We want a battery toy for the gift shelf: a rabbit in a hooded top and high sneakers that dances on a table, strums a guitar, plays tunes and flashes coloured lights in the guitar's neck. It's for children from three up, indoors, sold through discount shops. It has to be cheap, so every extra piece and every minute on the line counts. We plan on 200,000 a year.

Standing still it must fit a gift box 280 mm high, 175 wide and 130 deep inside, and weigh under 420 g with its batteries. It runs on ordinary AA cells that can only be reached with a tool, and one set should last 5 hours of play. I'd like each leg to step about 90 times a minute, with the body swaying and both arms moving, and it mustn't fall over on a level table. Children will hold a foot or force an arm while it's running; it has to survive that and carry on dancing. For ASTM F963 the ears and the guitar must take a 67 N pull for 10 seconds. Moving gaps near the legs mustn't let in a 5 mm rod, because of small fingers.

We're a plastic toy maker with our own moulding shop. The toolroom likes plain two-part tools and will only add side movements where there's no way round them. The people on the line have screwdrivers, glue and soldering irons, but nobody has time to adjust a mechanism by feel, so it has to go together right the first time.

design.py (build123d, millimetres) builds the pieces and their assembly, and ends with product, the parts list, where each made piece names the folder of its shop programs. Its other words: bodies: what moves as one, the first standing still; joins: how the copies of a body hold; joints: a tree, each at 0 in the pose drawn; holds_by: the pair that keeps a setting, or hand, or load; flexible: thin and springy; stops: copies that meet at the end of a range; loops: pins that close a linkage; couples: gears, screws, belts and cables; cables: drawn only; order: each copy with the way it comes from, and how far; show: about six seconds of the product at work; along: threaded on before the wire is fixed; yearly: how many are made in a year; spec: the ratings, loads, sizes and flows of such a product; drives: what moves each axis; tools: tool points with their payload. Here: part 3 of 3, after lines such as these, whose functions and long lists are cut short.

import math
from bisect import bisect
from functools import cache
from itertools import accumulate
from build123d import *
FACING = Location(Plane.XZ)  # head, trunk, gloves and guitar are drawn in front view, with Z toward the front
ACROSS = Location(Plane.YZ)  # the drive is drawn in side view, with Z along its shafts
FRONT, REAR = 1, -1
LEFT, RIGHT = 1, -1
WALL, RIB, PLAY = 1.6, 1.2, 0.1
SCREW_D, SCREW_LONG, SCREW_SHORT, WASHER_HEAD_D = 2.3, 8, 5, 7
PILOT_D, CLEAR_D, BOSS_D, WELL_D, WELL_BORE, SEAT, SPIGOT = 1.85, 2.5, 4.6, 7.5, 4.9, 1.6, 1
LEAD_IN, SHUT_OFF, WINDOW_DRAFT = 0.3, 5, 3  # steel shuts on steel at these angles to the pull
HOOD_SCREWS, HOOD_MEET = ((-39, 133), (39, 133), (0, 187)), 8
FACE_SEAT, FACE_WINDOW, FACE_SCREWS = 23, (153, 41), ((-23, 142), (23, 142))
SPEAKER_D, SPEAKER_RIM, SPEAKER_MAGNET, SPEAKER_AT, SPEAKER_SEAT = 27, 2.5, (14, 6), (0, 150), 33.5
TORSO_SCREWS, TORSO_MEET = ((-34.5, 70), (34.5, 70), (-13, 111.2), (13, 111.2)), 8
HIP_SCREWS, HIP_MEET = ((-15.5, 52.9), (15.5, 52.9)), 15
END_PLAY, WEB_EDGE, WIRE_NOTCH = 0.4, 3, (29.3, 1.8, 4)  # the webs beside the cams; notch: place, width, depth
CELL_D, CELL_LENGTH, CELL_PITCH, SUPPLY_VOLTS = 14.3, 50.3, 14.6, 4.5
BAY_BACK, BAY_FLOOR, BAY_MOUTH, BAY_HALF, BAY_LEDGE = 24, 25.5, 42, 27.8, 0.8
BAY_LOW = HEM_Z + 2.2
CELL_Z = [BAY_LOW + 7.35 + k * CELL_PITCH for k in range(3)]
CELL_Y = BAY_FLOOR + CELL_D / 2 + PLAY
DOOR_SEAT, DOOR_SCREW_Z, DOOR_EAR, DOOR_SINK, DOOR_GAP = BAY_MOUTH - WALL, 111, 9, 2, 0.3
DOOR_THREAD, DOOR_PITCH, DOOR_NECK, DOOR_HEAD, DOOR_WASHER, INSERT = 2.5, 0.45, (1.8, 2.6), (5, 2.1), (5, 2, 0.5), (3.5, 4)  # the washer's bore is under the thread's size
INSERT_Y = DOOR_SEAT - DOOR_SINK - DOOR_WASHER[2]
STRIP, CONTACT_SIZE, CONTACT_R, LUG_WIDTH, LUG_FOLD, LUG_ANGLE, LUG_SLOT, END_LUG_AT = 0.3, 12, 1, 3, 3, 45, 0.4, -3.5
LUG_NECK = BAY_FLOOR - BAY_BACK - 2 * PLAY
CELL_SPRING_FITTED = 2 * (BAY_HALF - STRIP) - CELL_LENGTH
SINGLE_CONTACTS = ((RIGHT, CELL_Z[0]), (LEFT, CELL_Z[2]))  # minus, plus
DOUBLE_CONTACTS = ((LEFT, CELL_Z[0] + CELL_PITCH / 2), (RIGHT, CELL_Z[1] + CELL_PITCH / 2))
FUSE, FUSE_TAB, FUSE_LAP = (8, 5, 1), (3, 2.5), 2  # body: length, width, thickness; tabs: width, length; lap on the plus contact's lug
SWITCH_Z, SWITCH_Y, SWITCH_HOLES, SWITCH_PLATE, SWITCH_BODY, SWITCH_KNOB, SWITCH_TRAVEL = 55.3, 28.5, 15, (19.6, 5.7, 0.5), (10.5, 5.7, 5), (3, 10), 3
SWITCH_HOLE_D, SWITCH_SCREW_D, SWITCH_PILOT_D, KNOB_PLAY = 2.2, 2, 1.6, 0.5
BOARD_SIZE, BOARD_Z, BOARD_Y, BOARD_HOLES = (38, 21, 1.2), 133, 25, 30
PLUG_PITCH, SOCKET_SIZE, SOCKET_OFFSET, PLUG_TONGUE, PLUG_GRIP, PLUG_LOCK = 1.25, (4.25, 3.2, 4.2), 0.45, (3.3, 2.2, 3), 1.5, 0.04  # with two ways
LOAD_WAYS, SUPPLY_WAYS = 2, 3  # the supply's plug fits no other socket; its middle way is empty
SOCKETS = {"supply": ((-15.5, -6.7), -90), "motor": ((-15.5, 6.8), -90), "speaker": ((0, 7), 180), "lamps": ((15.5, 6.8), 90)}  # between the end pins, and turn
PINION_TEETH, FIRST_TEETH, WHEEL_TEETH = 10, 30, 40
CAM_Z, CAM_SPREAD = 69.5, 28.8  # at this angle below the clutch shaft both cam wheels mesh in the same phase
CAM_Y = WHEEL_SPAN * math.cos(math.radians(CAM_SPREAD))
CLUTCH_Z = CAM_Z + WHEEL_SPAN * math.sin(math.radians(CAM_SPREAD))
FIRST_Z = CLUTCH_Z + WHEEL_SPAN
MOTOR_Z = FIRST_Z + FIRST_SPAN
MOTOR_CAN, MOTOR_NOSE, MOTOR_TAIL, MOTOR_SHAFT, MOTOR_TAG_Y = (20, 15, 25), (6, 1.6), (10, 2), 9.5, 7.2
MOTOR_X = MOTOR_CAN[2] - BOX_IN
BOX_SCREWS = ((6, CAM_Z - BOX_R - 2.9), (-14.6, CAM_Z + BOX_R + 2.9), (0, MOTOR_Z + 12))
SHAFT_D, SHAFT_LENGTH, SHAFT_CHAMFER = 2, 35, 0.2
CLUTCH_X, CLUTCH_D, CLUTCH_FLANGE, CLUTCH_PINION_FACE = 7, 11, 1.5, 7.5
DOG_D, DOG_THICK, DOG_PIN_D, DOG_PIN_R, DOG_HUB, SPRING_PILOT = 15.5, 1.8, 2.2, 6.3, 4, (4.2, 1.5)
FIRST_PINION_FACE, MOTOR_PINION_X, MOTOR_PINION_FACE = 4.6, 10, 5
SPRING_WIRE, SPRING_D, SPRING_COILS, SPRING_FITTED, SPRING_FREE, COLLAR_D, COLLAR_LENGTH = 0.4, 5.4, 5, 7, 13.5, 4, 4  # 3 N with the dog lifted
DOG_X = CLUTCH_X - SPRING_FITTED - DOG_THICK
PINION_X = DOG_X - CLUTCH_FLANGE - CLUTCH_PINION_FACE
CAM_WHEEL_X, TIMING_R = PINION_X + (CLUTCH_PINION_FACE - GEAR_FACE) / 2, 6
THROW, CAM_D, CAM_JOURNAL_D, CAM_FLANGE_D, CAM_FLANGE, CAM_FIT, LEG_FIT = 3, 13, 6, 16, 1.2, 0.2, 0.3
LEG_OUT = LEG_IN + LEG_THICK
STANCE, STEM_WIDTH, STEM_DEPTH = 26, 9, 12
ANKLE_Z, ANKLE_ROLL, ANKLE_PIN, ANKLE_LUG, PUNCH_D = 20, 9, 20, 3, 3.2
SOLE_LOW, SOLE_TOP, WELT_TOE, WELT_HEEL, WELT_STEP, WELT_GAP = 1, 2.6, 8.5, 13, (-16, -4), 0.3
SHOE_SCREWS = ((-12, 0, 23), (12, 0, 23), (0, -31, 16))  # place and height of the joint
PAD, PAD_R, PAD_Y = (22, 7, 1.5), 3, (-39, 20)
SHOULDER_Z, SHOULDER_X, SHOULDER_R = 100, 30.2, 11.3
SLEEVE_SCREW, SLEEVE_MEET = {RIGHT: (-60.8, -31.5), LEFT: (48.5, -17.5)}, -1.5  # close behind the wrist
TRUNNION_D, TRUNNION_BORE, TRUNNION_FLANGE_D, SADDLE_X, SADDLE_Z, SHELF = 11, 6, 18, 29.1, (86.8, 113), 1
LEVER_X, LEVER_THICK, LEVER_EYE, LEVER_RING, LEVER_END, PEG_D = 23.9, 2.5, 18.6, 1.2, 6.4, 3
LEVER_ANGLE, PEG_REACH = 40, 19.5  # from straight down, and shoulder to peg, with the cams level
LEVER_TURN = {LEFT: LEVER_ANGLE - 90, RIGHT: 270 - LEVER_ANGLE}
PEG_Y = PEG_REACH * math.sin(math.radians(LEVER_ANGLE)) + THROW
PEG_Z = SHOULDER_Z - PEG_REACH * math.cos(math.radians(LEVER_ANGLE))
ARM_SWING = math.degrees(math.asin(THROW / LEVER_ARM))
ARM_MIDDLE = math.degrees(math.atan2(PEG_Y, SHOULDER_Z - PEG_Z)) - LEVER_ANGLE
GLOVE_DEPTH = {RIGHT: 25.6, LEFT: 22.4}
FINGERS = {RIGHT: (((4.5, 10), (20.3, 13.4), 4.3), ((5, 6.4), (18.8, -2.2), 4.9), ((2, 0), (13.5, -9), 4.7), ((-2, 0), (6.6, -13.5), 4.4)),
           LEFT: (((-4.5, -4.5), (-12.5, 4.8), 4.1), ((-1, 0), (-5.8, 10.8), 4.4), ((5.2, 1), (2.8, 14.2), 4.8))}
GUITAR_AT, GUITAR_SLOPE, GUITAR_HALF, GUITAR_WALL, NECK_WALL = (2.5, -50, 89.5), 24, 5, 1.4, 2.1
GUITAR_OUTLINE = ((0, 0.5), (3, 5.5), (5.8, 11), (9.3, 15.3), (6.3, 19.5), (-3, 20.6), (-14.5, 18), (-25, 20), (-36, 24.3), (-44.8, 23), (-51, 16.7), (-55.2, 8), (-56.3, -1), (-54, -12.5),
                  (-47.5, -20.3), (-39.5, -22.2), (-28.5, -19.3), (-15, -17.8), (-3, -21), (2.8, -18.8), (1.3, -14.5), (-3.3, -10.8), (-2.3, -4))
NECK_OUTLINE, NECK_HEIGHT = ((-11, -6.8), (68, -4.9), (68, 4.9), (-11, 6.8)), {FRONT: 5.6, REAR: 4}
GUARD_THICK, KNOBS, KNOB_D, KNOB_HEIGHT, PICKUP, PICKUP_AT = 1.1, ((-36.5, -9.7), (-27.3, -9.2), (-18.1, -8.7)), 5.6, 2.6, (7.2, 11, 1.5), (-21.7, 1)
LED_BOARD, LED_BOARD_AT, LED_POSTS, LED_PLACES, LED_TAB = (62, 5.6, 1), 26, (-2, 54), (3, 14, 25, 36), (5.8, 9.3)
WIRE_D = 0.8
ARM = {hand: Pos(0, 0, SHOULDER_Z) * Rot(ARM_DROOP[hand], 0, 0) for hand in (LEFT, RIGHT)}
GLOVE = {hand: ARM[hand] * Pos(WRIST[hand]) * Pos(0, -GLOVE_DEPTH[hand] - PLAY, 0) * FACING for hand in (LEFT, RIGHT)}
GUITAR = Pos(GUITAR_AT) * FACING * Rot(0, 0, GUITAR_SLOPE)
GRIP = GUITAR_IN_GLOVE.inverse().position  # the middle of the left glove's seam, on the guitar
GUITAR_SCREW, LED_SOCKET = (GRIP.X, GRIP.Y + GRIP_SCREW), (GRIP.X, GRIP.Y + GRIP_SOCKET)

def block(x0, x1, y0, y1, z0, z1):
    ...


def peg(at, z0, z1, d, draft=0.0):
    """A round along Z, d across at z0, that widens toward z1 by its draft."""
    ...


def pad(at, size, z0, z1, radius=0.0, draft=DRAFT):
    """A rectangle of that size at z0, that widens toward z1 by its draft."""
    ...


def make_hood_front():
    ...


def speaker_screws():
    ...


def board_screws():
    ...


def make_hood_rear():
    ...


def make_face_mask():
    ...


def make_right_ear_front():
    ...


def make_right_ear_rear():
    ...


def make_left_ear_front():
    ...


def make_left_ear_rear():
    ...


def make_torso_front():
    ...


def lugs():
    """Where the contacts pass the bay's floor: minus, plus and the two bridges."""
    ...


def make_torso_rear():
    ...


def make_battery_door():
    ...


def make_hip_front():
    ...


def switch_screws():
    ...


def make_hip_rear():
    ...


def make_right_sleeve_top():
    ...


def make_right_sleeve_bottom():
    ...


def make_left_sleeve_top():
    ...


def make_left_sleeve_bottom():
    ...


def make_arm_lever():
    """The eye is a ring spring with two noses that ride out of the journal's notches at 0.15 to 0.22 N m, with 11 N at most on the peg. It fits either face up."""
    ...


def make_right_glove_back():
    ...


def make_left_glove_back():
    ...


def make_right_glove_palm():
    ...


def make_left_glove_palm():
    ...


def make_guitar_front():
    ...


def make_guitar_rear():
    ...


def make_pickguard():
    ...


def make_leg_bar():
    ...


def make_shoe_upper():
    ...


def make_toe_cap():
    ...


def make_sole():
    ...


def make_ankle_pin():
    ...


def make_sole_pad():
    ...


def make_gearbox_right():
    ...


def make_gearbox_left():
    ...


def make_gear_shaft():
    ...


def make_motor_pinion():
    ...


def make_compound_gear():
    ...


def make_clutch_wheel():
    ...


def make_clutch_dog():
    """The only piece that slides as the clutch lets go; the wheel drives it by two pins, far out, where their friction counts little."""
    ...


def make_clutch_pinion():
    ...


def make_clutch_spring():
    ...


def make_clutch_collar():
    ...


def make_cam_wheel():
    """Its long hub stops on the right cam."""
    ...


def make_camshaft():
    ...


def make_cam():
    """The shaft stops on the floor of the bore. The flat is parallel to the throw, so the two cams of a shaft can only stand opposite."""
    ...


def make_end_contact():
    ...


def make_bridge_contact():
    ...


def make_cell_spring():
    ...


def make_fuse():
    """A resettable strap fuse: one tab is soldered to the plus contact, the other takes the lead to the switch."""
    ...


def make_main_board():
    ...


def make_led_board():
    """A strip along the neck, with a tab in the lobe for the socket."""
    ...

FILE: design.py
def ways_of(name):
    return SUPPLY_WAYS if name == "supply" else LOAD_WAYS


def plug_tongue(ways, tight=0.0):
    """The part of a plug that enters its socket, with the rib that keys it."""
    width, thick, length = PLUG_TONGUE
    top, wider = SOCKET_SIZE[2], (ways - LOAD_WAYS) * PLUG_PITCH
    return pad((0, SOCKET_OFFSET), (width + wider + tight, thick + tight), top - length, top, draft=0) + block(-0.4, 0.4, SOCKET_OFFSET, SOCKET_OFFSET + SOCKET_SIZE[1] / 2, top - length, top)


def plug_body(ways, z0, z1):
    return pad((0, SOCKET_OFFSET), (SOCKET_SIZE[0] + (ways - LOAD_WAYS) * PLUG_PITCH, SOCKET_SIZE[1]), z0, z1, draft=0)


def make_socket(ways=LOAD_WAYS):
    with BuildPart() as body:
        add(plug_body(ways, 0, SOCKET_SIZE[2]))
        add(plug_tongue(ways), mode=Mode.SUBTRACT)
    return body.part


def make_plug(ways=LOAD_WAYS):
    with BuildPart() as plug:
        add([plug_tongue(ways, PLUG_LOCK), plug_body(ways, SOCKET_SIZE[2], SOCKET_SIZE[2] + PLUG_GRIP)])
    return plug.part


def make_motor():
    """The can of a 130-size motor, with its two tags."""
    width, flats, length = MOTOR_CAN
    with BuildPart() as can:
        with BuildSketch():
            Circle(width / 2)
            Rectangle(width, flats, mode=Mode.INTERSECT)
        extrude(amount=-length)
        add([peg((0, 0), 0, MOTOR_NOSE[1], MOTOR_NOSE[0]), peg((0, 0), -length, -length - MOTOR_TAIL[1], MOTOR_TAIL[0])])
        add([block(y - 0.9, y + 0.9, -0.15, 0.15, -length, -length - 3) for y in (-MOTOR_TAG_Y, MOTOR_TAG_Y)])
        add(peg((0, 0), -length, MOTOR_NOSE[1], SHAFT_D + 0.04), mode=Mode.SUBTRACT)
    return can.part


def make_motor_shaft():
    with BuildPart() as shaft:
        add(peg((0, 0), -MOTOR_CAN[2], MOTOR_SHAFT, SHAFT_D))
    return shaft.part


def make_speaker():
    magnet, depth = SPEAKER_MAGNET
    with BuildPart() as speaker:
        with BuildSketch(Plane.XZ):
            rim = SPEAKER_D / 2
            Polygon((0, 1.5), (rim - 2, 0.6), (rim - 2, 0), (rim, 0), (rim, SPEAKER_RIM), (rim - 2, SPEAKER_RIM), (magnet / 2, SPEAKER_RIM + 1), (magnet / 2, depth), (0, depth), align=None)
        revolve(axis=Axis.Z)
        add(block(-4, 4, -magnet / 2 - 1, -magnet / 2 - 4, SPEAKER_RIM, SPEAKER_RIM + 1.2))  # tag strip
    return speaker.part


def make_switch():
    """SS12F15 slide switch: plate, body and three pins."""
    with BuildPart() as body:
        with BuildSketch():
            Rectangle(*SWITCH_PLATE[:2])
            with GridLocations(SWITCH_HOLES, 0, 2, 1):
                Circle(SWITCH_HOLE_D / 2, mode=Mode.SUBTRACT)
        extrude(amount=SWITCH_PLATE[2])
        with BuildSketch():
            Rectangle(*SWITCH_BODY[:2])
        extrude(amount=SWITCH_BODY[2])
        with BuildSketch(Plane.XY.offset(SWITCH_BODY[2])):
            with GridLocations(SWITCH_TRAVEL, 0, 3, 1):
                Rectangle(0.4, 1.5)
        extrude(amount=3)
        with BuildSketch():
            Rectangle(SWITCH_KNOB[0] + SWITCH_TRAVEL, SWITCH_KNOB[0] + PLAY)
        extrude(amount=2, mode=Mode.SUBTRACT)
    return body.part


def make_switch_knob():
    with BuildPart() as knob:
        with BuildSketch(Plane.XY.offset(2)):
            Rectangle(SWITCH_KNOB[0], SWITCH_KNOB[0])
        extrude(amount=-SWITCH_KNOB[1] - 2)
    return knob.part


def make_cell():
    with BuildPart() as cell:
        add(peg((0, 0), 0, CELL_LENGTH - 1.2, CELL_D))
        chamfer(cell.edges().filter_by(GeomType.CIRCLE), 0.45)
        add(peg((0, 0), CELL_LENGTH - 1.2, CELL_LENGTH, 5.1))
    return cell.part


# ---------------------------------------------------------------- standard parts


def tapping_screw(length, washer=0.0, d=SCREW_D):
    shank, head, height, point = d / 2, 0.95 * d, 0.83 * d, 0.8 * d
    collar = [(washer / 2, 0), (washer / 2, 0.5), (head, 0.5)] if washer else [(head, 0)]
    with BuildPart() as screw:
        with BuildSketch(Plane.XZ):
            Polygon((0, -length), (d / 10, -length), (shank, point - length), (shank, 0), *collar, (head, 0.48 * d), (0.64 * d, height), (0, height), align=None)
        revolve(axis=Axis.Z)
        with BuildSketch(Plane.XY.offset(height)):  # cross recess
            Rectangle(d, 0.5)
            Rectangle(0.5, d)
        extrude(amount=-height / 2, mode=Mode.SUBTRACT)
    return screw.part


def make_door_screw():
    """A captive pan head screw: the retaining washer lies on its neck and can't pass back over the thread."""
    (head, height), (neck, length), shank = DOOR_HEAD, DOOR_NECK, DOOR_THREAD / 2
    with BuildPart() as screw:
        with BuildSketch(Plane.XZ):
            Polygon((0, -SCREW_LONG), (shank - LEAD_IN, -SCREW_LONG), (shank, LEAD_IN - SCREW_LONG), (shank, -length), (neck / 2, -length), (neck / 2, 0),
                    (head / 2, 0), (head / 2, 0.45 * height), (0.3 * head, height), (0, height), align=None)
        revolve(axis=Axis.Z)
        with BuildSketch(Plane.XY.offset(height)):  # cross recess
            Rectangle(DOOR_THREAD, 0.5)
            Rectangle(0.5, DOOR_THREAD)
        extrude(amount=-height / 2, mode=Mode.SUBTRACT)
    return screw.part


def make_door_washer():
    outside, bore, thick = DOOR_WASHER
    with BuildPart() as washer:
        add(peg((0, 0), 0, thick, outside))
        Hole(bore / 2)
    return washer.part


def make_door_insert():
    with BuildPart() as insert:
        add(peg((0, 0), 0, -INSERT[1], INSERT[0]))
        Hole(DOOR_THREAD / 2)
    return insert.part


# ---------------------------------------------------------------- places


def meshed(angle, count, toward, other):
    """The angle of a gear of other teeth that lies toward one of count teeth at that angle."""
    return toward + 180 + 180 / other - (angle - toward) * count / other


CLUTCH_TURN = meshed(0, WHEEL_TEETH, CAM_SPREAD, PINION_TEETH)
FIRST_TURN = meshed(CLUTCH_TURN, WHEEL_TEETH, 90, PINION_TEETH)
MOTOR_TURN = meshed(FIRST_TURN, FIRST_TEETH, 90, PINION_TEETH)
SIDE = {LEFT: Location(), RIGHT: Rot(0, 0, 180)}  # the right leg and its cams are the left ones, turned round
SHOE = {hand: Pos(hand * STANCE, -hand * THROW, 0) for hand in (LEFT, RIGHT)}
BOARD = FACING * Pos(0, BOARD_Z, -BOARD_Y)
SOCKET_AT = {**{name: BOARD * Pos(*at, BOARD_SIZE[2]) * Rot(0, 0, turn) for name, (at, turn) in SOCKETS.items()},
             "guitar": GUITAR * Pos(*LED_SOCKET, -LED_BOARD[2]) * Rot(0, 180, 0) * Pos(0, -SOCKET_OFFSET)}
LOAD_SOCKETS = ("motor", "speaker", "lamps", "guitar")


def on_shaft(x, y, z, turn=0):
    return ACROSS * Pos(y, z, x) * Rot(0, 0, turn)


def screw_at(at, z, way):
    """A screw whose head bears at z and stands along way."""
    return Pos(*at[:2], z) * Rot(0 if way > 0 else 180, 0, 0)


def contact_at(hand, z):
    return Location(Plane((hand * BAY_HALF, BAY_FLOOR, z), x_dir=(0, 0, hand), z_dir=(-hand, 0, 0)))


def fuse_at():
    """On the front of the plus contact's lug and in line with it, clear of the plastic."""
    return contact_at(*SINGLE_CONTACTS[1]) * Pos(END_LUG_AT, -LUG_NECK, 2 * STRIP) * Rot(-LUG_ANGLE, 0, 0) * Pos(0, FUSE_LAP - LUG_FOLD, -2 * STRIP)


def cell_row(k):
    """Z runs from the plate under the cell's spring to the plate at its plus end."""
    return Pos(0, CELL_Y, CELL_Z[k]) * Rot(0, 90 * (-1) ** k, 0) * Pos(0, 0, STRIP - BAY_HALF)


if __name__ == "__main__":
    screw, short_screw, washer_screw = tapping_screw(SCREW_LONG), tapping_screw(SCREW_SHORT, d=SWITCH_SCREW_D), tapping_screw(SCREW_SHORT, WASHER_HEAD_D)
    lever, leg, cam, cam_wheel, camshaft, shaft, ankle_pin = make_arm_lever(), make_leg_bar(), make_cam(), make_cam_wheel(), make_camshaft(), make_gear_shaft(), make_ankle_pin()
    shoe_upper, cap, sole, sole_pad = make_shoe_upper(), make_toe_cap(), make_sole(), make_sole_pad()
    end_contact, bridge_contact, cell_spring, cell = make_end_contact(), make_bridge_contact(), make_cell_spring(), make_cell()
    board_socket, plug, hands = make_socket(), make_plug(), (LEFT, RIGHT)
    assembly = Compound(children=[
        FACING * make_torso_rear(),  # Torso rear-1
        FACING * make_torso_front(),  # Torso front-1
        FACING * make_hip_rear(),  # Hip rear-1
        FACING * make_hip_front(),  # Hip front-1
        FACING * make_battery_door(),  # Battery door-1
        FACING * make_hood_rear(),  # Hood rear-1
        FACING * make_hood_front(),  # Hood front-1
        FACING * make_face_mask(),  # Face-1
        FACING * make_right_ear_front(),  # Right ear front-1
        FACING * make_right_ear_rear(),  # Right ear rear-1
        FACING * make_left_ear_front(),  # Left ear front-1
        FACING * make_left_ear_rear(),  # Left ear rear-1
        ARM[RIGHT] * make_right_sleeve_top(),  # Right sleeve top-1
        ARM[RIGHT] * make_right_sleeve_bottom(),  # Right sleeve bottom-1

        GLOVE[RIGHT] * make_right_glove_palm(),  # Right glove palm-1
        GLOVE[RIGHT] * make_right_glove_back(),  # Right glove back-1
        ARM[LEFT] * make_left_sleeve_top(),  # Left sleeve top-1
        ARM[LEFT] * make_left_sleeve_bottom(),  # Left sleeve bottom-1
        GLOVE[LEFT] * make_left_glove_palm(),  # Left glove palm-1
        GLOVE[LEFT] * make_left_glove_back(),  # Left glove back-1
        *[on_shaft(hand * (LEVER_X + LEVER_THICK / 2) - LEVER_THICK / 2, 0, SHOULDER_Z, LEVER_TURN[hand]) * lever for hand in hands],  # Arm lever
        GUITAR * make_guitar_front(),  # Guitar front-1
        GUITAR * make_guitar_rear(),  # Guitar rear-1
        GUITAR * Pos(0, 0, GUITAR_HALF) * make_pickguard(),  # Pickguard-1
        GUITAR * Pos(LED_BOARD_AT, 0, -LED_BOARD[2]) * make_led_board(),  # LED board-1
        *[SIDE[hand] * on_shaft(0, -THROW, 0) * leg for hand in hands],  # Leg bar
        *[SHOE[hand] * Pos(0, 0, SOLE_TOP) * shoe_upper for hand in hands],  # Shoe upper
        *[SHOE[hand] * Pos(0, 0, WELT_TOE) * cap for hand in hands],  # Toe cap
        *[SHOE[hand] * sole for hand in hands],  # Sole
        *[SHOE[hand] * Pos(0, y, 0) * sole_pad for hand in hands for y in PAD_Y],  # Sole pad
        *[SHOE[hand] * Pos(0, ANKLE_PIN / 2, ANKLE_Z) * Rot(90, 0, 0) * ankle_pin for hand in hands],  # Ankle pin
        ACROSS * make_gearbox_right(),  # Gearbox right-1
        ACROSS * make_gearbox_left(),  # Gearbox left-1
        on_shaft(MOTOR_X, 0, MOTOR_Z) * make_motor(),  # Motor-1
        on_shaft(MOTOR_X, 0, MOTOR_Z) * make_motor_shaft(),  # Motor shaft-1
        on_shaft(MOTOR_PINION_X, 0, MOTOR_Z, MOTOR_TURN) * make_motor_pinion(),  # Motor pinion-1
        *[on_shaft(-SHAFT_LENGTH / 2, 0, z) * shaft for z in (FIRST_Z, CLUTCH_Z)],  # Gear shaft
        on_shaft(CLUTCH_X, 0, FIRST_Z, FIRST_TURN) * make_compound_gear(),  # Compound gear-1
        on_shaft(CLUTCH_X, 0, CLUTCH_Z, CLUTCH_TURN) * make_clutch_wheel(),  # Clutch wheel-1
        on_shaft(DOG_X, 0, CLUTCH_Z, CLUTCH_TURN) * make_clutch_dog(),  # Clutch dog-1
        on_shaft(PINION_X, 0, CLUTCH_Z, CLUTCH_TURN) * make_clutch_pinion(),  # Clutch pinion-1
        on_shaft(DOG_X + DOG_THICK, 0, CLUTCH_Z) * make_clutch_spring(),  # Clutch spring-1
        on_shaft(PINION_X - COLLAR_LENGTH, 0, CLUTCH_Z) * make_clutch_collar(),  # Clutch collar-1
        *[on_shaft(0, y, CAM_Z, 180) * camshaft for y in (-CAM_Y, CAM_Y)],  # Camshaft
        *[on_shaft(CAM_WHEEL_X, y, CAM_Z, 180) * cam_wheel for y in (-CAM_Y, CAM_Y)],  # Cam wheel
        *[SIDE[hand] * on_shaft(0, hand * y, CAM_Z, 180) * cam for hand in hands for y in (-CAM_Y, CAM_Y)],  # Cam
        *[contact_at(hand, z) * end_contact for hand, z in SINGLE_CONTACTS],  # End contact
        *[contact_at(hand, z) * bridge_contact for hand, z in DOUBLE_CONTACTS],  # Bridge contact
        fuse_at() * make_fuse(),  # Fuse-1
        *[cell_row(k) * cell_spring for k in range(3)],  # Cell spring
        *[cell_row(k) * Pos(0, 0, CELL_SPRING_FITTED) * cell for k in range(3)],  # Cell
        BOARD * make_main_board(),  # Main board-1
        SOCKET_AT["supply"] * make_socket(SUPPLY_WAYS),  # Supply socket-1
        SOCKET_AT["supply"] * make_plug(SUPPLY_WAYS),  # Supply plug-1
        *[SOCKET_AT[name] * board_socket for name in LOAD_SOCKETS],  # Socket
        *[SOCKET_AT[name] * plug for name in LOAD_SOCKETS],  # Plug
        FACING * Pos(*SPEAKER_AT, -SPEAKER_SEAT) * make_speaker(),  # Speaker-1
        FACING * Pos(0, SWITCH_Z, -SWITCH_Y) * make_switch(),  # Switch-1
        FACING * Pos(SWITCH_TRAVEL / 2, SWITCH_Z, -SWITCH_Y) * make_switch_knob(),  # Switch knob-1
        *[FACING * screw_at(at, TORSO_MEET - SEAT, REAR) * screw for at in TORSO_SCREWS],  # Torso screw
        *[FACING * screw_at(at, HIP_MEET - SEAT, REAR) * screw for at in HIP_SCREWS],  # Hip screw
        *[FACING * screw_at(at, HOOD_MEET - SEAT, REAR) * screw for at in HOOD_SCREWS],  # Hood screw
        *[FACING * screw_at(at, FACE_SEAT - WALL, REAR) * screw for at in FACE_SCREWS],  # Face screw
        FACING * screw_at((0, DOOR_SCREW_Z), DOOR_SINK - BAY_MOUTH, REAR) * make_door_screw(),  # Door screw-1
        FACING * screw_at((0, DOOR_SCREW_Z), -INSERT_Y, REAR) * make_door_washer(),  # Door washer-1
        FACING * screw_at((0, DOOR_SCREW_Z), -INSERT_Y, REAR) * make_door_insert(),  # Door insert-1
        *[ARM[hand] * screw_at(SLEEVE_SCREW[hand], SLEEVE_MEET - SEAT, -1) * screw for hand in hands],  # Sleeve screw
        GUITAR * screw_at(GUITAR_SCREW, NECK_WALL - NECK_HEIGHT[REAR], FRONT) * screw,  # Guitar screw-1
        *[SHOE[hand] * screw_at(at, at[2] - SEAT, -1) * screw for hand in hands for at in SHOE_SCREWS],  # Shoe screw
        *[ACROSS * screw_at(at, 0.8 + SEAT, LEFT) * screw for at in BOX_SCREWS],  # Gearbox screw
        *[FACING * screw_at(at, BOARD_SIZE[2] - BOARD_Y, FRONT) * screw for at in board_screws()],  # Board screw
        *[FACING * screw_at(at, SWITCH_PLATE[2] - SWITCH_Y, FRONT) * short_screw for at in switch_screws()],  # Switch screw
        *[FACING * screw_at(at, SPEAKER_RIM - SPEAKER_SEAT, FRONT) * washer_screw for at in speaker_screws()],  # Speaker screw
    ])


# ---------------------------------------------------------------- product

BLUE, WHITE, CREAM, GREEN, NATURAL = "#6cb6ea plastic", "#f4f4f0 plastic", "#f8e6d2 plastic", "#9bd162 plastic", "#ece8dc plastic"
X, Y, Z = [1, 0, 0], [0, 1, 0], [0, 0, 1]
AHEAD, BELOW, TO_RIGHT = [0, -1, 0], [0, 0, -1], [-1, 0, 0]
RATIO = FIRST_TEETH * WHEEL_TEETH**2 / PINION_TEETH**3
SWAY, SHOW_STEP, SHOW_TURNS = math.degrees(math.atan(THROW / STANCE)), 30, 8
CAM_RPM, MOTOR_NM, CLUTCH_SLIP_NM, EFFICIENCY = 90, 0.0006, 0.0125, 0.65
CAM_NM, SLIP_NM = round(MOTOR_NM * RATIO * EFFICIENCY, 4), CLUTCH_SLIP_NM * WHEEL_TEETH / PINION_TEETH
TOY_PULL = 67  # N, the tension test of ASTM F963


def made(material, finish, *names, **more):
    return {name: {"folder": name.lower().replace(" ", "_"), "material": material, "finish": finish, **more} for name in names}


def copies(name, *numbers):
    return [f"{name}-{n}" for n in numbers]


def put(names, way=None, travel=0, **more):
    return {"put": [names] if isinstance(names, str) else names, **({"from": list(way), "travel": travel} if way else {}), **more}


def spot(place, *point):
    return [round(v, 2) for v in (place * Pos(*point)).position]


def heading(place, *way):
    return [round(v, 4) for v in (place * Pos(*way)).position - place.position]


def hinge(name, on, at, axis=X, **more):
    return {"name": name, "type": "hinge", "on": on, "moves": name, "at": at, "axis": axis, **more}


def lead(colour, *stretches):
    return {"d": WIRE_D, "finish": f"{colour} plastic", "through": [[body, list(point)] for body, points in stretches for point in points]}


def plug_at(name, k, out=0.0):
    """Where the wire of the first (0) or the last (1) pin leaves its plug."""
    return spot(SOCKET_AT[name], (k - 0.5) * (ways_of(name) - 1) * PLUG_PITCH, SOCKET_OFFSET, SOCKET_SIZE[2] + PLUG_GRIP + out)


def to_the_board(name, k):
    return [plug_at(name, k, 4), plug_at(name, k)]


def lug_at(k):
    hand, z = lugs()[k]
    out = LUG_FOLD * math.sin(math.radians(LUG_ANGLE))
    return (hand * (BAY_HALF - out), BAY_BACK - out, z)


def to_the_switch(k):
    """Down through the notch in the web beside the right cams, and in under the gearbox."""
    x, y = RIGHT * WIRE_NOTCH[0], WEB_EDGE + 2 + k
    return [(x, 9.5 + k, 79), (x, y, CAM_Z + 2), (x, y, CAM_Z - 1.5), (x, 10 + k, 65.5), (-28.5, 18, 62.5 + k), (-26, 21.5 + k, 60.3), (-21, 23 + k, 59.2), (-9, 20 + k, 58.8 - 1.5 * k),
            (k * SWITCH_TRAVEL, PIN_Y, SWITCH_Z + 0.7)]


def up_the_neck(hand, k):
    """From the side of the gearbox, between a screw's well and the rim of the neck."""
    return [(hand * 20.9, 1.5 + 2 * k, 107.5), (hand * 18.6, 1.5 + 2 * k, 111.5), (hand * 18.4, 2 + 2 * k, 121), (hand * 16, 8 + 2 * k, 133)]


def lamp_lead(colour, k):
    """A plug at each end. It is laid into the open sleeve; the slack that the guitar needs on its way in goes back there."""
    apart = k - 0.5
    window = spot(GUITAR, GRIP.X - apart, GRIP.Y + 1.4, GRIP.Z - GLOVE_DEPTH[LEFT])
    return lead(colour, ("trunk", [*to_the_board("lamps", k)[::-1], *up_the_neck(LEFT, k)[::-1], (21.4, 6.2 + k, 103), (22, 3.5, 100 + apart), (24.5, 0.3, 100 + apart)]),
                ("left arm", [(33, 0, 100 + apart), (41, 1, 101 + apart), (50, 2, 96 + apart), (44, -5, 93 + apart), (43, -6, 101 + apart), (51, -8, 104 + apart), (52.6, -17, 102.5 + apart),
                              (50.5, -23.5, 101.5 + apart), window, plug_at("guitar", k, 3), plug_at("guitar", k)]))


def arm_steps(name, hand, glove):
    lift, n = heading(ARM[hand], 0, 0, 1), 1 if hand == LEFT else 2
    return {"group": name.lower() + " arm", "steps": [put(f"{name} sleeve bottom-1"), put(glove, lift, 30), put(f"{name} sleeve top-1", lift, 30),
                                                      put(f"Sleeve screw-{n}", heading(ARM[hand], 0, 0, -1), 30), put(f"Arm lever-{n}", [-hand, 0, 0], 15)]}


def shoe_steps(n):
    return [{"group": f"sole {n}", "steps": [put(f"Sole-{n}"), put(f"Toe cap-{n}", Z, 30), put(f"Shoe screw-{3 * n}", BELOW, 30), put(copies("Sole pad", 2 * n - 1, 2 * n), BELOW, 10)]},
            put(f"Shoe upper-{n}", BELOW, 40), put(f"Ankle pin-{n}", Y, 50), put(f"@sole {n}", BELOW, 35), put(copies("Shoe screw", 3 * n - 2, 3 * n - 1), BELOW, 35)]


def shoe_copies(n):
    return [f"{name}-{n}" for name in ("Shoe upper", "Toe cap", "Sole", "Ankle pin")] + copies("Sole pad", 2 * n - 1, 2 * n) + copies("Shoe screw", 3 * n - 2, 3 * n - 1, 3 * n)


def peg_slot(name, hand):
    slant = math.radians(LEVER_ANGLE)
    return {"type": "slot", "between": [f"{name} arm", f"{name} leg"], "at": [hand * (LEVER_X + LEVER_THICK / 2), hand * (PEG_Y - THROW), PEG_Z], "axis": X,
            "along": [0, hand * math.sin(slant), -math.cos(slant)]}


def dance_step(turned):
    """The cams turn on to that angle. Both soles stay on the floor: the body leans onto the shorter leg, and the other shoe slides forward."""
    roll = round(SWAY * math.sin(math.radians(turned)), 1)
    return {"move": {"front camshaft": turned, "left ankle": roll, "right ankle": roll}, "light": True, "seconds": round(SHOW_STEP / 6 / CAM_RPM, 4), "steady": True}


MOTOR = "brushed DC motor, 130 size, knurled shaft, 4.5 V 0.15 A, stall 0.55 A"
SWITCH = "slide switch, SS12F15 size, silver contacts, 1.5 A 30 V DC"
TRUNK = [f"{name}-1" for name in ("Torso rear", "Torso front", "Hip rear", "Hip front", "Battery door", "Door screw", "Door washer", "Door insert", "Hood rear", "Hood front", "Face", "Right ear front", "Right ear rear",
                                  "Left ear front", "Left ear rear", "Gearbox right", "Gearbox left", "Motor", "Main board", "Supply socket", "Supply plug", "Speaker", "Switch", "Fuse")]
TRUNK += [name for piece in ("End contact", "Bridge contact", "Hip screw", "Face screw", "Board screw", "Switch screw", "Speaker screw") for name in copies(piece, 1, 2)]
TRUNK += [name for piece in ("Cell", "Cell spring", "Hood screw", "Gearbox screw", "Socket", "Plug") for name in copies(piece, 1, 2, 3)]
TRUNK += copies("Torso screw", 1, 2, 3, 4)
SPRING_PLATES = ("End contact-1", "Bridge contact-1", "Bridge contact-2")
PIN_Y = SWITCH_Y - SWITCH_BODY[2] - 2

product = {
    "name": "Dancing",
    "yearly": 200000,
    "pieces": {
        **made("ABS", BLUE, "Torso rear", "Torso front", "Battery door", "Hood rear", "Hood front", "Right ear front", "Right ear rear", "Left ear front", "Left ear rear",
               "Right sleeve top", "Right sleeve bottom", "Left sleeve top", "Left sleeve bottom", "Shoe upper"),
        **made("ABS", WHITE, "Hip rear", "Hip front", "Right glove palm", "Right glove back", "Left glove palm", "Left glove back", "Pickguard", "Toe cap", "Sole"),
        **made("ABS", CREAM, "Face"),
        **made("ABS", f"translucent {GREEN}", "Guitar front", "Guitar rear"),  # the clear grade of ABS (MABS), tinted and without filler, so that all four colours pass
        **made("ABS", NATURAL, "Gearbox right", "Gearbox left"),
        **made("PC", "clear", "Leg bar"),
        **made("acetal (POM)", NATURAL, "Arm lever", "Motor pinion", "Clutch wheel", "Clutch dog", "Clutch collar", "Cam wheel", "Cam"),
        **made("PA6", NATURAL, "Compound gear", "Clutch pinion"),
        **made("rubber", "light grey rubber", "Sole pad"),
        **made("cold-heading steel C10C", "nickel", "Camshaft"),
        **made("cold-heading steel C10C", "nickel", "Gear shaft", "Ankle pin"),  # knurled where they are held; the knurls, and that of the motor's shaft, are not drawn
        **made("spring steel", "steel", "Clutch spring"),
        **made("spring steel", "nickel", "Cell spring"),
        **made("steel DC01", "nickel", "End contact", "Bridge contact", set=True),
        **made("FR4", "green", "Main board"),
        **made("FR4", "white", "LED board"),
        "Motor": {"bought": MOTOR, "finish": "zinc steel", "material": "steel", "grams": 15},
        "Motor shaft": {"bought": MOTOR, "finish": "steel", "material": "steel", "grams": 0.9},
        "Switch": {"bought": SWITCH, "finish": "zinc steel", "material": "steel", "grams": 1},
        "Switch knob": {"bought": SWITCH, "finish": "black plastic", "material": "PA6", "grams": 0.1},
        "Speaker": {"bought": f"speaker {SPEAKER_D} mm, 8 ohm 0.5 W", "finish": "zinc steel", "material": "steel", "grams": 5},
        "Cell": {"bought": "CELL AA", "grams": 23},
        "Fuse": {"bought": "resettable strap fuse, 0.7 A hold, 1.5 A trip, 15 V", "finish": "nickel", "material": "steel", "grams": 0.3},
        **{f"{name} screw": {"bought": f"TAPPING {SCREW_D}x{SCREW_LONG}"} for name in ("Torso", "Hip", "Hood", "Face", "Sleeve", "Guitar", "Shoe", "Gearbox", "Board")},
        "Socket": {"bought": "Molex PicoBlade 53047-0210 upright header, 2 ways, 1 A", "finish": "white plastic", "material": "PA6", "grams": 0.06},
        "Plug": {"bought": "Molex PicoBlade 51021-0200 housing, crimped on its lead, 2 ways, 1 A", "finish": "white plastic", "material": "PA6", "grams": 0.04},
        "Supply socket": {"bought": "Molex PicoBlade 53047-0310 upright header, 3 ways, 1 A", "finish": "white plastic", "material": "PA6", "grams": 0.08},
        "Supply plug": {"bought": "Molex PicoBlade 51021-0300 housing, crimped on its lead, 3 ways, 1 A", "finish": "white plastic", "material": "PA6", "grams": 0.05},
        "Door screw": {"bought": f"captive pan head screw M{DOOR_THREAD} x {SCREW_LONG}, cross recess, necked shank", "finish": "zinc steel", "material": "steel", "grams": 0.5,
                       "threads": [{"male": True, "d": DOOR_THREAD, "pitch": DOOR_PITCH, "from": [0, 0, -DOOR_NECK[1]], "to": [0, 0, -SCREW_LONG]}]},
        "Door washer": {"bought": f"nylon retaining washer for M{DOOR_THREAD}", "finish": NATURAL, "material": "PA6", "grams": 0.01, "flexible": True},
        "Door insert": {"bought": f"INSERT M{DOOR_THREAD}x{INSERT[1]}"},
        "Switch screw": {"bought": f"TAPPING {SWITCH_SCREW_D}x{SCREW_SHORT}"},
        "Speaker screw": {"bought": f"washer-head tapping screw {SCREW_D} x {SCREW_SHORT}", "finish": "zinc steel", "material": "steel", "grams": 0.4,
                          "threads": [{"male": True, "d": SCREW_D, "pitch": -1, "from": [0, 0, 0], "to": [0, 0, -SCREW_SHORT]}]},
    },
    "bodies": {
        "left shoe": shoe_copies(1),
        "trunk": TRUNK,
        "motor": ["Motor shaft-1", "Motor pinion-1"],
        "first gear": ["Gear shaft-1", "Compound gear-1"],
        "clutch": ["Gear shaft-2", "Clutch wheel-1", "Clutch dog-1", "Clutch pinion-1", "Clutch spring-1", "Clutch collar-1"],  # one body; the dog lifts and slips only when a leg is held
        "front camshaft": ["Camshaft-1", "Cam wheel-1", "Cam-1", "Cam-3"],
        "rear camshaft": ["Camshaft-2", "Cam wheel-2", "Cam-2", "Cam-4"],
        "left leg": ["Leg bar-1"],
        "right leg": ["Leg bar-2"],
        "right shoe": shoe_copies(2),
        # each lever is one body with its arm; it leaves its detent only when a hand forces the arm
        "left arm": ["Left sleeve top-1", "Left sleeve bottom-1", "Sleeve screw-1", "Arm lever-1", "Left glove palm-1", "Left glove back-1",
                     "Guitar front-1", "Guitar rear-1", "Pickguard-1", "LED board-1", "Socket-4", "Plug-4", "Guitar screw-1"],
        "right arm": ["Right sleeve top-1", "Right sleeve bottom-1", "Sleeve screw-2", "Arm lever-2", "Right glove palm-1", "Right glove back-1"],
        "switch": ["Switch knob-1"],
    },
    "joins": [
        *([f"{name} ear front-1", f"{name} ear rear-1", "glue"] for name in ("Left", "Right")),
        *([f"{name} glove back-1", f"{name} glove palm-1", "glue"] for name in ("Left", "Right")),
        ["Guitar front-1", "Guitar rear-1", "glue"], ["Pickguard-1", "Guitar front-1", "glue"], ["Guitar rear-1", "Left glove palm-1", "glue"],
        *([f"{name} glove palm-1", f"{name} sleeve {half}-1", "glue"] for name in ("Left", "Right") for half in ("top", "bottom")),
        ["Left sleeve top-1", "Left sleeve bottom-1", "glue"], ["Door insert-1", "Torso rear-1", "press"],
        *([f"Socket-{n}", "LED board-1" if n == 4 else "Main board-1", "solder"] for n in (1, 2, 3, 4)), *([f"Plug-{n}", f"Socket-{n}", "press"] for n in (1, 2, 3, 4)),
        ["Supply socket-1", "Main board-1", "solder"], ["Supply plug-1", "Supply socket-1", "press"],
        *([name, f"Camshaft-{n}", "press"] for n in (1, 2) for name in (f"Cam wheel-{n}", f"Cam-{n}", f"Cam-{n + 2}")),
        ["Motor pinion-1", "Motor shaft-1", "press"], ["Compound gear-1", "Gear shaft-1", "press"], ["Clutch wheel-1", "Gear shaft-2", "press"], ["Clutch collar-1", "Gear shaft-2", "press"],
        *([f"Ankle pin-{n}", f"Shoe upper-{n}", "press"] for n in (1, 2)),
        *([f"Sole pad-{n}", f"Sole-{(n + 1) // 2}", "glue"] for n in (1, 2, 3, 4)),
        *([name, "Torso rear-1", "stake"] for name in ("End contact-2", *SPRING_PLATES)),
        *([f"Cell spring-{n}", plate, "solder"] for n, plate in enumerate(SPRING_PLATES, 1)),
        ["Fuse-1", "End contact-2", "solder"],
    ],
    "joints": [
        # the ankles are free: the floor keeps the soles level ("load"), and one alone reaches its stops only with the toy picked up ("lifted")
        hinge("left ankle", "left shoe", [STANCE, -THROW, ANKLE_Z], AHEAD, moves="left leg", range=[-ANKLE_ROLL, ANKLE_ROLL], holds_by="load", lifted=True),
        hinge("left leg", "left leg", [LEG_OUT, -CAM_Y - THROW, CAM_Z], TO_RIGHT, moves="front camshaft"),
        hinge("front camshaft", "front camshaft", [0, -CAM_Y, CAM_Z], TO_RIGHT, moves="trunk"),
        hinge("rear camshaft", "trunk", [0, CAM_Y, CAM_Z]),
        hinge("clutch", "trunk", [0, 0, CLUTCH_Z]),
        hinge("first gear", "trunk", [0, 0, FIRST_Z]),
        hinge("motor", "trunk", [0, 0, MOTOR_Z]),
        hinge("right leg", "rear camshaft", [-LEG_OUT, CAM_Y + THROW, CAM_Z]),
        hinge("right ankle", "right leg", [-STANCE, THROW, ANKLE_Z], Y, moves="right shoe", range=[-ANKLE_ROLL, ANKLE_ROLL], holds_by="load", lifted=True),
        # the shoulders' range is the swing that the cams give; their wings stop them a little beyond it
        hinge("left shoulder", "trunk", [SADDLE_X, 0, SHOULDER_Z], moves="left arm", range=[ARM_MIDDLE - ARM_SWING, ARM_MIDDLE + ARM_SWING]),
        hinge("right shoulder", "trunk", [-SADDLE_X, 0, SHOULDER_Z], moves="right arm", range=[-ARM_MIDDLE - ARM_SWING, ARM_SWING - ARM_MIDDLE]),
        {"name": "switch", "type": "slide", "on": "trunk", "moves": "switch", "at": [0, SWITCH_Y, SWITCH_Z], "axis": X, "range": [-SWITCH_TRAVEL, 0], "holds_by": ["Switch knob-1", "Switch-1"]},
    ],
    "stops": [
        *({"joint": f"{name} ankle", "at": end, "between": [f"Shoe upper-{n}", f"Leg bar-{n}"]} for n, name in ((1, "left"), (2, "right")) for end in (-ANKLE_ROLL, ANKLE_ROLL)),
        *({"joint": "switch", "at": end, "between": ["Switch knob-1", "Switch-1"]} for end in (-SWITCH_TRAVEL, 0)),
    ],
    "loops": [
        {"type": "slot", "between": ["left leg", "rear camshaft"], "at": [LEG_OUT, CAM_Y - THROW, CAM_Z], "axis": X, "along": Y},
        {"type": "slot", "between": ["right leg", "front camshaft"], "at": [-LEG_OUT, THROW - CAM_Y, CAM_Z], "axis": X, "along": Y},
        peg_slot("left", LEFT), peg_slot("right", RIGHT),
    ],
    "couples": [
        {"follows": "clutch", "drive": "front camshaft", "ratio": -WHEEL_TEETH / PINION_TEETH, "between": ["Clutch pinion-1", "Cam wheel-1"]},
        {"follows": "rear camshaft", "drive": "clutch", "ratio": -PINION_TEETH / WHEEL_TEETH, "between": ["Cam wheel-2", "Clutch pinion-1"]},
        {"follows": "first gear", "drive": "clutch", "ratio": -WHEEL_TEETH / PINION_TEETH, "between": ["Compound gear-1", "Clutch wheel-1"]},
        {"follows": "motor", "drive": "first gear", "ratio": -FIRST_TEETH / PINION_TEETH, "between": ["Motor pinion-1", "Compound gear-1"]},
    ],
    "drives": [{"joint": "front camshaft", "by": ["Motor-1", "Motor shaft-1"], "rated": CAM_NM, "peak": SLIP_NM, "speed": 6 * CAM_RPM, "brake": False}],
    # One rail: three AA cells, 4.5 V, 0.3 A mean, 0.5 A with the clutch slipping, 0.9 A as the motor starts. The leads run up through the neck to keyed sockets J1 to J4 in the head.
    # J1 has three ways, so the supply can't change places with a load; J2 to J4 have two, with plus on pin 1.
    # Plus contact -> resettable fuse F1 on its lug, against a short in any lead -> slide switch (the only stop; it cuts everything) -> J1 -> D2, which guards against reversed cells; minus contact -> J1.
    # Motor: J2, switched by Q1 with D1 across it. Speaker: J3, driven by Q2. Guitar lamps: J4, flashed by Q3, through the left arm to the socket under the LED board.
    "cables": [
        lead("red", ("trunk", [spot(fuse_at(), 0, -FUSE[0] - 2 * FUSE_TAB[1], -STRIP / 2), (10, 16.5, 94), (0, 19, 90), (-22, 17.5, 87), *to_the_switch(1)])),
        lead("red", ("trunk", [*to_the_board("supply", 0)[::-1], (-5, 13, 120), (-5, 13.5, 106), (-20, 15, 90), (-27, 12, 84), *to_the_switch(0)])),
        lead("black", ("trunk", [lug_at(0), (-25.8, 20.5, 80), (-22, 20, 89), (-3.5, 15.5, 105), (-3.5, 13, 121), *to_the_board("supply", 1)])),
        lead("red", ("trunk", [(-21, -MOTOR_TAG_Y, MOTOR_Z + 0.2), (-21.2, -6.2, 104), *up_the_neck(RIGHT, 0), *to_the_board("motor", 0)])),
        lead("black", ("trunk", [(-21, MOTOR_TAG_Y, MOTOR_Z + 0.2), (-21.2, 6.2, 104), *up_the_neck(RIGHT, 1), *to_the_board("motor", 1)])),
        *(lead("yellow", ("trunk", [(x, SPEAKER_SEAT - SPEAKER_RIM - 1.2, SPEAKER_AT[1] - 9.5), (3 * x, 27.6, 142), (3 * x, 25, 146.5), (2 * x, 18, 145.5), *to_the_board("speaker", k)]))
          for k, x in enumerate((2.5, -2.5))),
        lamp_lead("red", 0), lamp_lead("blue", 1),
    ],
    "order": [  # the supply's leads are soldered in the open rear shell, the motor's on the closed gearbox; gears, clutch and cams are greased
        {"group": "motor", "steps": [put(["Motor-1", "Motor shaft-1"]), put("Motor pinion-1", X, 15)]},
        {"group": "first gear", "steps": [put("Gear shaft-1"), put("Compound gear-1", X, 20)]},
        {"group": "clutch", "steps": [put("Gear shaft-2"), put("Clutch wheel-1", X, 20), put("Clutch spring-1", TO_RIGHT, 35), put("Clutch dog-1", TO_RIGHT, 35), put("Clutch pinion-1", TO_RIGHT, 25),
                                      put("Clutch collar-1", TO_RIGHT, 20)]},  # wheel and collar are pressed to depth in a fixture; 0.2 more or less changes the slip by 3%
        {"group": "right glove", "steps": [put("Right glove palm-1"), put("Right glove back-1", heading(GLOVE[RIGHT], 0, 0, 1), 15)]},
        arm_steps("Right", RIGHT, "@right glove"),
        arm_steps("Left", LEFT, "Left glove palm-1"),
        {"group": "works", "steps": [
            put("Gearbox right-1"), put("Leg bar-2", TO_RIGHT, 15), put(copies("Cam", 3, 4), TO_RIGHT, 20), put(copies("Camshaft", 1, 2), X, 60), put(copies("Cam wheel", 1, 2), X, 50),
            put("@clutch", X, 50), put("@motor", X, 55), put("@first gear", X, 50), put("Gearbox left-1", X, 35), put(copies("Gearbox screw", 1, 2, 3), X, 35),
            put("Leg bar-1", X, 15), put(copies("Cam", 1, 2), X, 20), *shoe_steps(1), *shoe_steps(2), put("@left arm", X, 25), put("@right arm", TO_RIGHT, 25)]},
        {"group": "hip rear", "steps": [put("Hip rear-1"), put(["Switch-1", "Switch knob-1"], AHEAD, 60), put(copies("Switch screw", 1, 2), AHEAD, 50)]},
        {"group": "LED board", "steps": [put("LED board-1"), put("Socket-4", Y, 10)]},
        {"group": "main board", "steps": [put("Main board-1"), put(["Supply socket-1", *copies("Socket", 1, 2, 3)], AHEAD, 10)]},
        {"group": "guitar", "steps": [put("Guitar rear-1"), put("@LED board", AHEAD, 15), put("Guitar front-1", AHEAD, 15), put("Pickguard-1", AHEAD, 10), put("Plug-4", Y, 15)]},
        {"group": "right ear", "steps": [put("Right ear rear-1"), put("Right ear front-1", AHEAD, 15)]},
        {"group": "left ear", "steps": [put("Left ear rear-1"), put("Left ear front-1", AHEAD, 15)]},
        {"group": "hood front", "steps": [put("Hood front-1"), put("Face-1", AHEAD, 25), put(copies("Face screw", 1, 2), Y, 40)]},
        {"group": "hood rear", "steps": [put("Hood rear-1"), put("Speaker-1", AHEAD, 50), put(copies("Speaker screw", 1, 2), AHEAD, 50),
                                         put("@main board", AHEAD, 50), put(copies("Board screw", 1, 2), AHEAD, 50), put("Plug-2", AHEAD, 40)]},
        *({"group": f"contact {n}", "steps": [put(plate), put(f"Cell spring-{n}", X if n % 2 else TO_RIGHT, 10)]} for n, plate in enumerate(SPRING_PLATES, 1)),
        put("Torso rear-1"), *(put(name, Y, 30) for name in ("@contact 1", "@contact 2", "@contact 3", "End contact-2")), put("Fuse-1", AHEAD, 40), put("Door insert-1", Y, 15),
        put("@hip rear", AHEAD, 60), put("@works", AHEAD, 60), put("Hip front-1", AHEAD, 80), put("Torso front-1", path=[[0, -44, 0], [0, 0, -20], [0, -40, 0]]),
        put(copies("Torso screw", 1, 2, 3, 4), Y, 60), put(copies("Hip screw", 1, 2), Y, 60),
        put("@guitar", path=[[25, 0, 0], [0, -40, 0]], turn={"at": spot(GUITAR, *GUITAR_OUTLINE[11], 0), "axis": Z, "angle": -10}),  # its foot goes behind the right hand, then the spigot swings into the left
        put("Guitar screw-1", AHEAD, 30), put("Left glove back-1", AHEAD, 20),
        put("@hood rear", Y, 60), put(["Supply plug-1", *copies("Plug", 1, 3)], AHEAD, 40), put("@right ear", AHEAD, 30), put("@left ear", AHEAD, 30), put("@hood front", AHEAD, 80), put(copies("Hood screw", 1, 2, 3), Y, 60),
        *(put(name, Y, 25) for name in copies("Cell", 1, 2, 3)),
        put("Door washer-1", Y, 10), put("Battery door-1", path=[[0, 0.8, 3], [0, 20, 0]], turn={"at": [0, BAY_MOUTH, BAY_LOW], "axis": X, "angle": -14}),
        put("Door screw-1", Y, 15),  # it winds through the washer, which then keeps it in the door
    ],
    "tools": [{"on": "Left glove palm-1", "at": spot(GUITAR, *GUITAR_SCREW, 0), "payload_kg": 0}, {"on": "Right glove back-1", "at": spot(GLOVE[RIGHT], *FINGERS[RIGHT][1][1], 0), "payload_kg": 0}],
    "show": [dance_step(-turned) for turned in range(SHOW_STEP, SHOW_TURNS * 360 + 1, SHOW_STEP)],
    "spec": {"size": [148, 116, 253], "grams": 320, "volts": SUPPLY_VOLTS, "watts": 1.4, "run_hours": 5,
             "work": [{"drive": "front camshaft", "by": "motor", "out": f"{name} shoulder", "travel": round(2 * ARM_SWING), "newtons": 3, "rated": round(1000 * CAM_NM)} for name in ("left", "right")],
             "loads": [{"joint": "front camshaft", "newton_metres": SLIP_NM}, {"on": "Right ear front-1", "newtons": TOY_PULL, "way": Z},
                       *({"on": "Guitar rear-1", "newtons": TOY_PULL, "way": way, "at": spot(GUITAR, *PICKUP_AT, -GUITAR_HALF)} for way in (heading(GUITAR, -1, 0, 0), AHEAD))]},  # each pull lasts 10 s
}
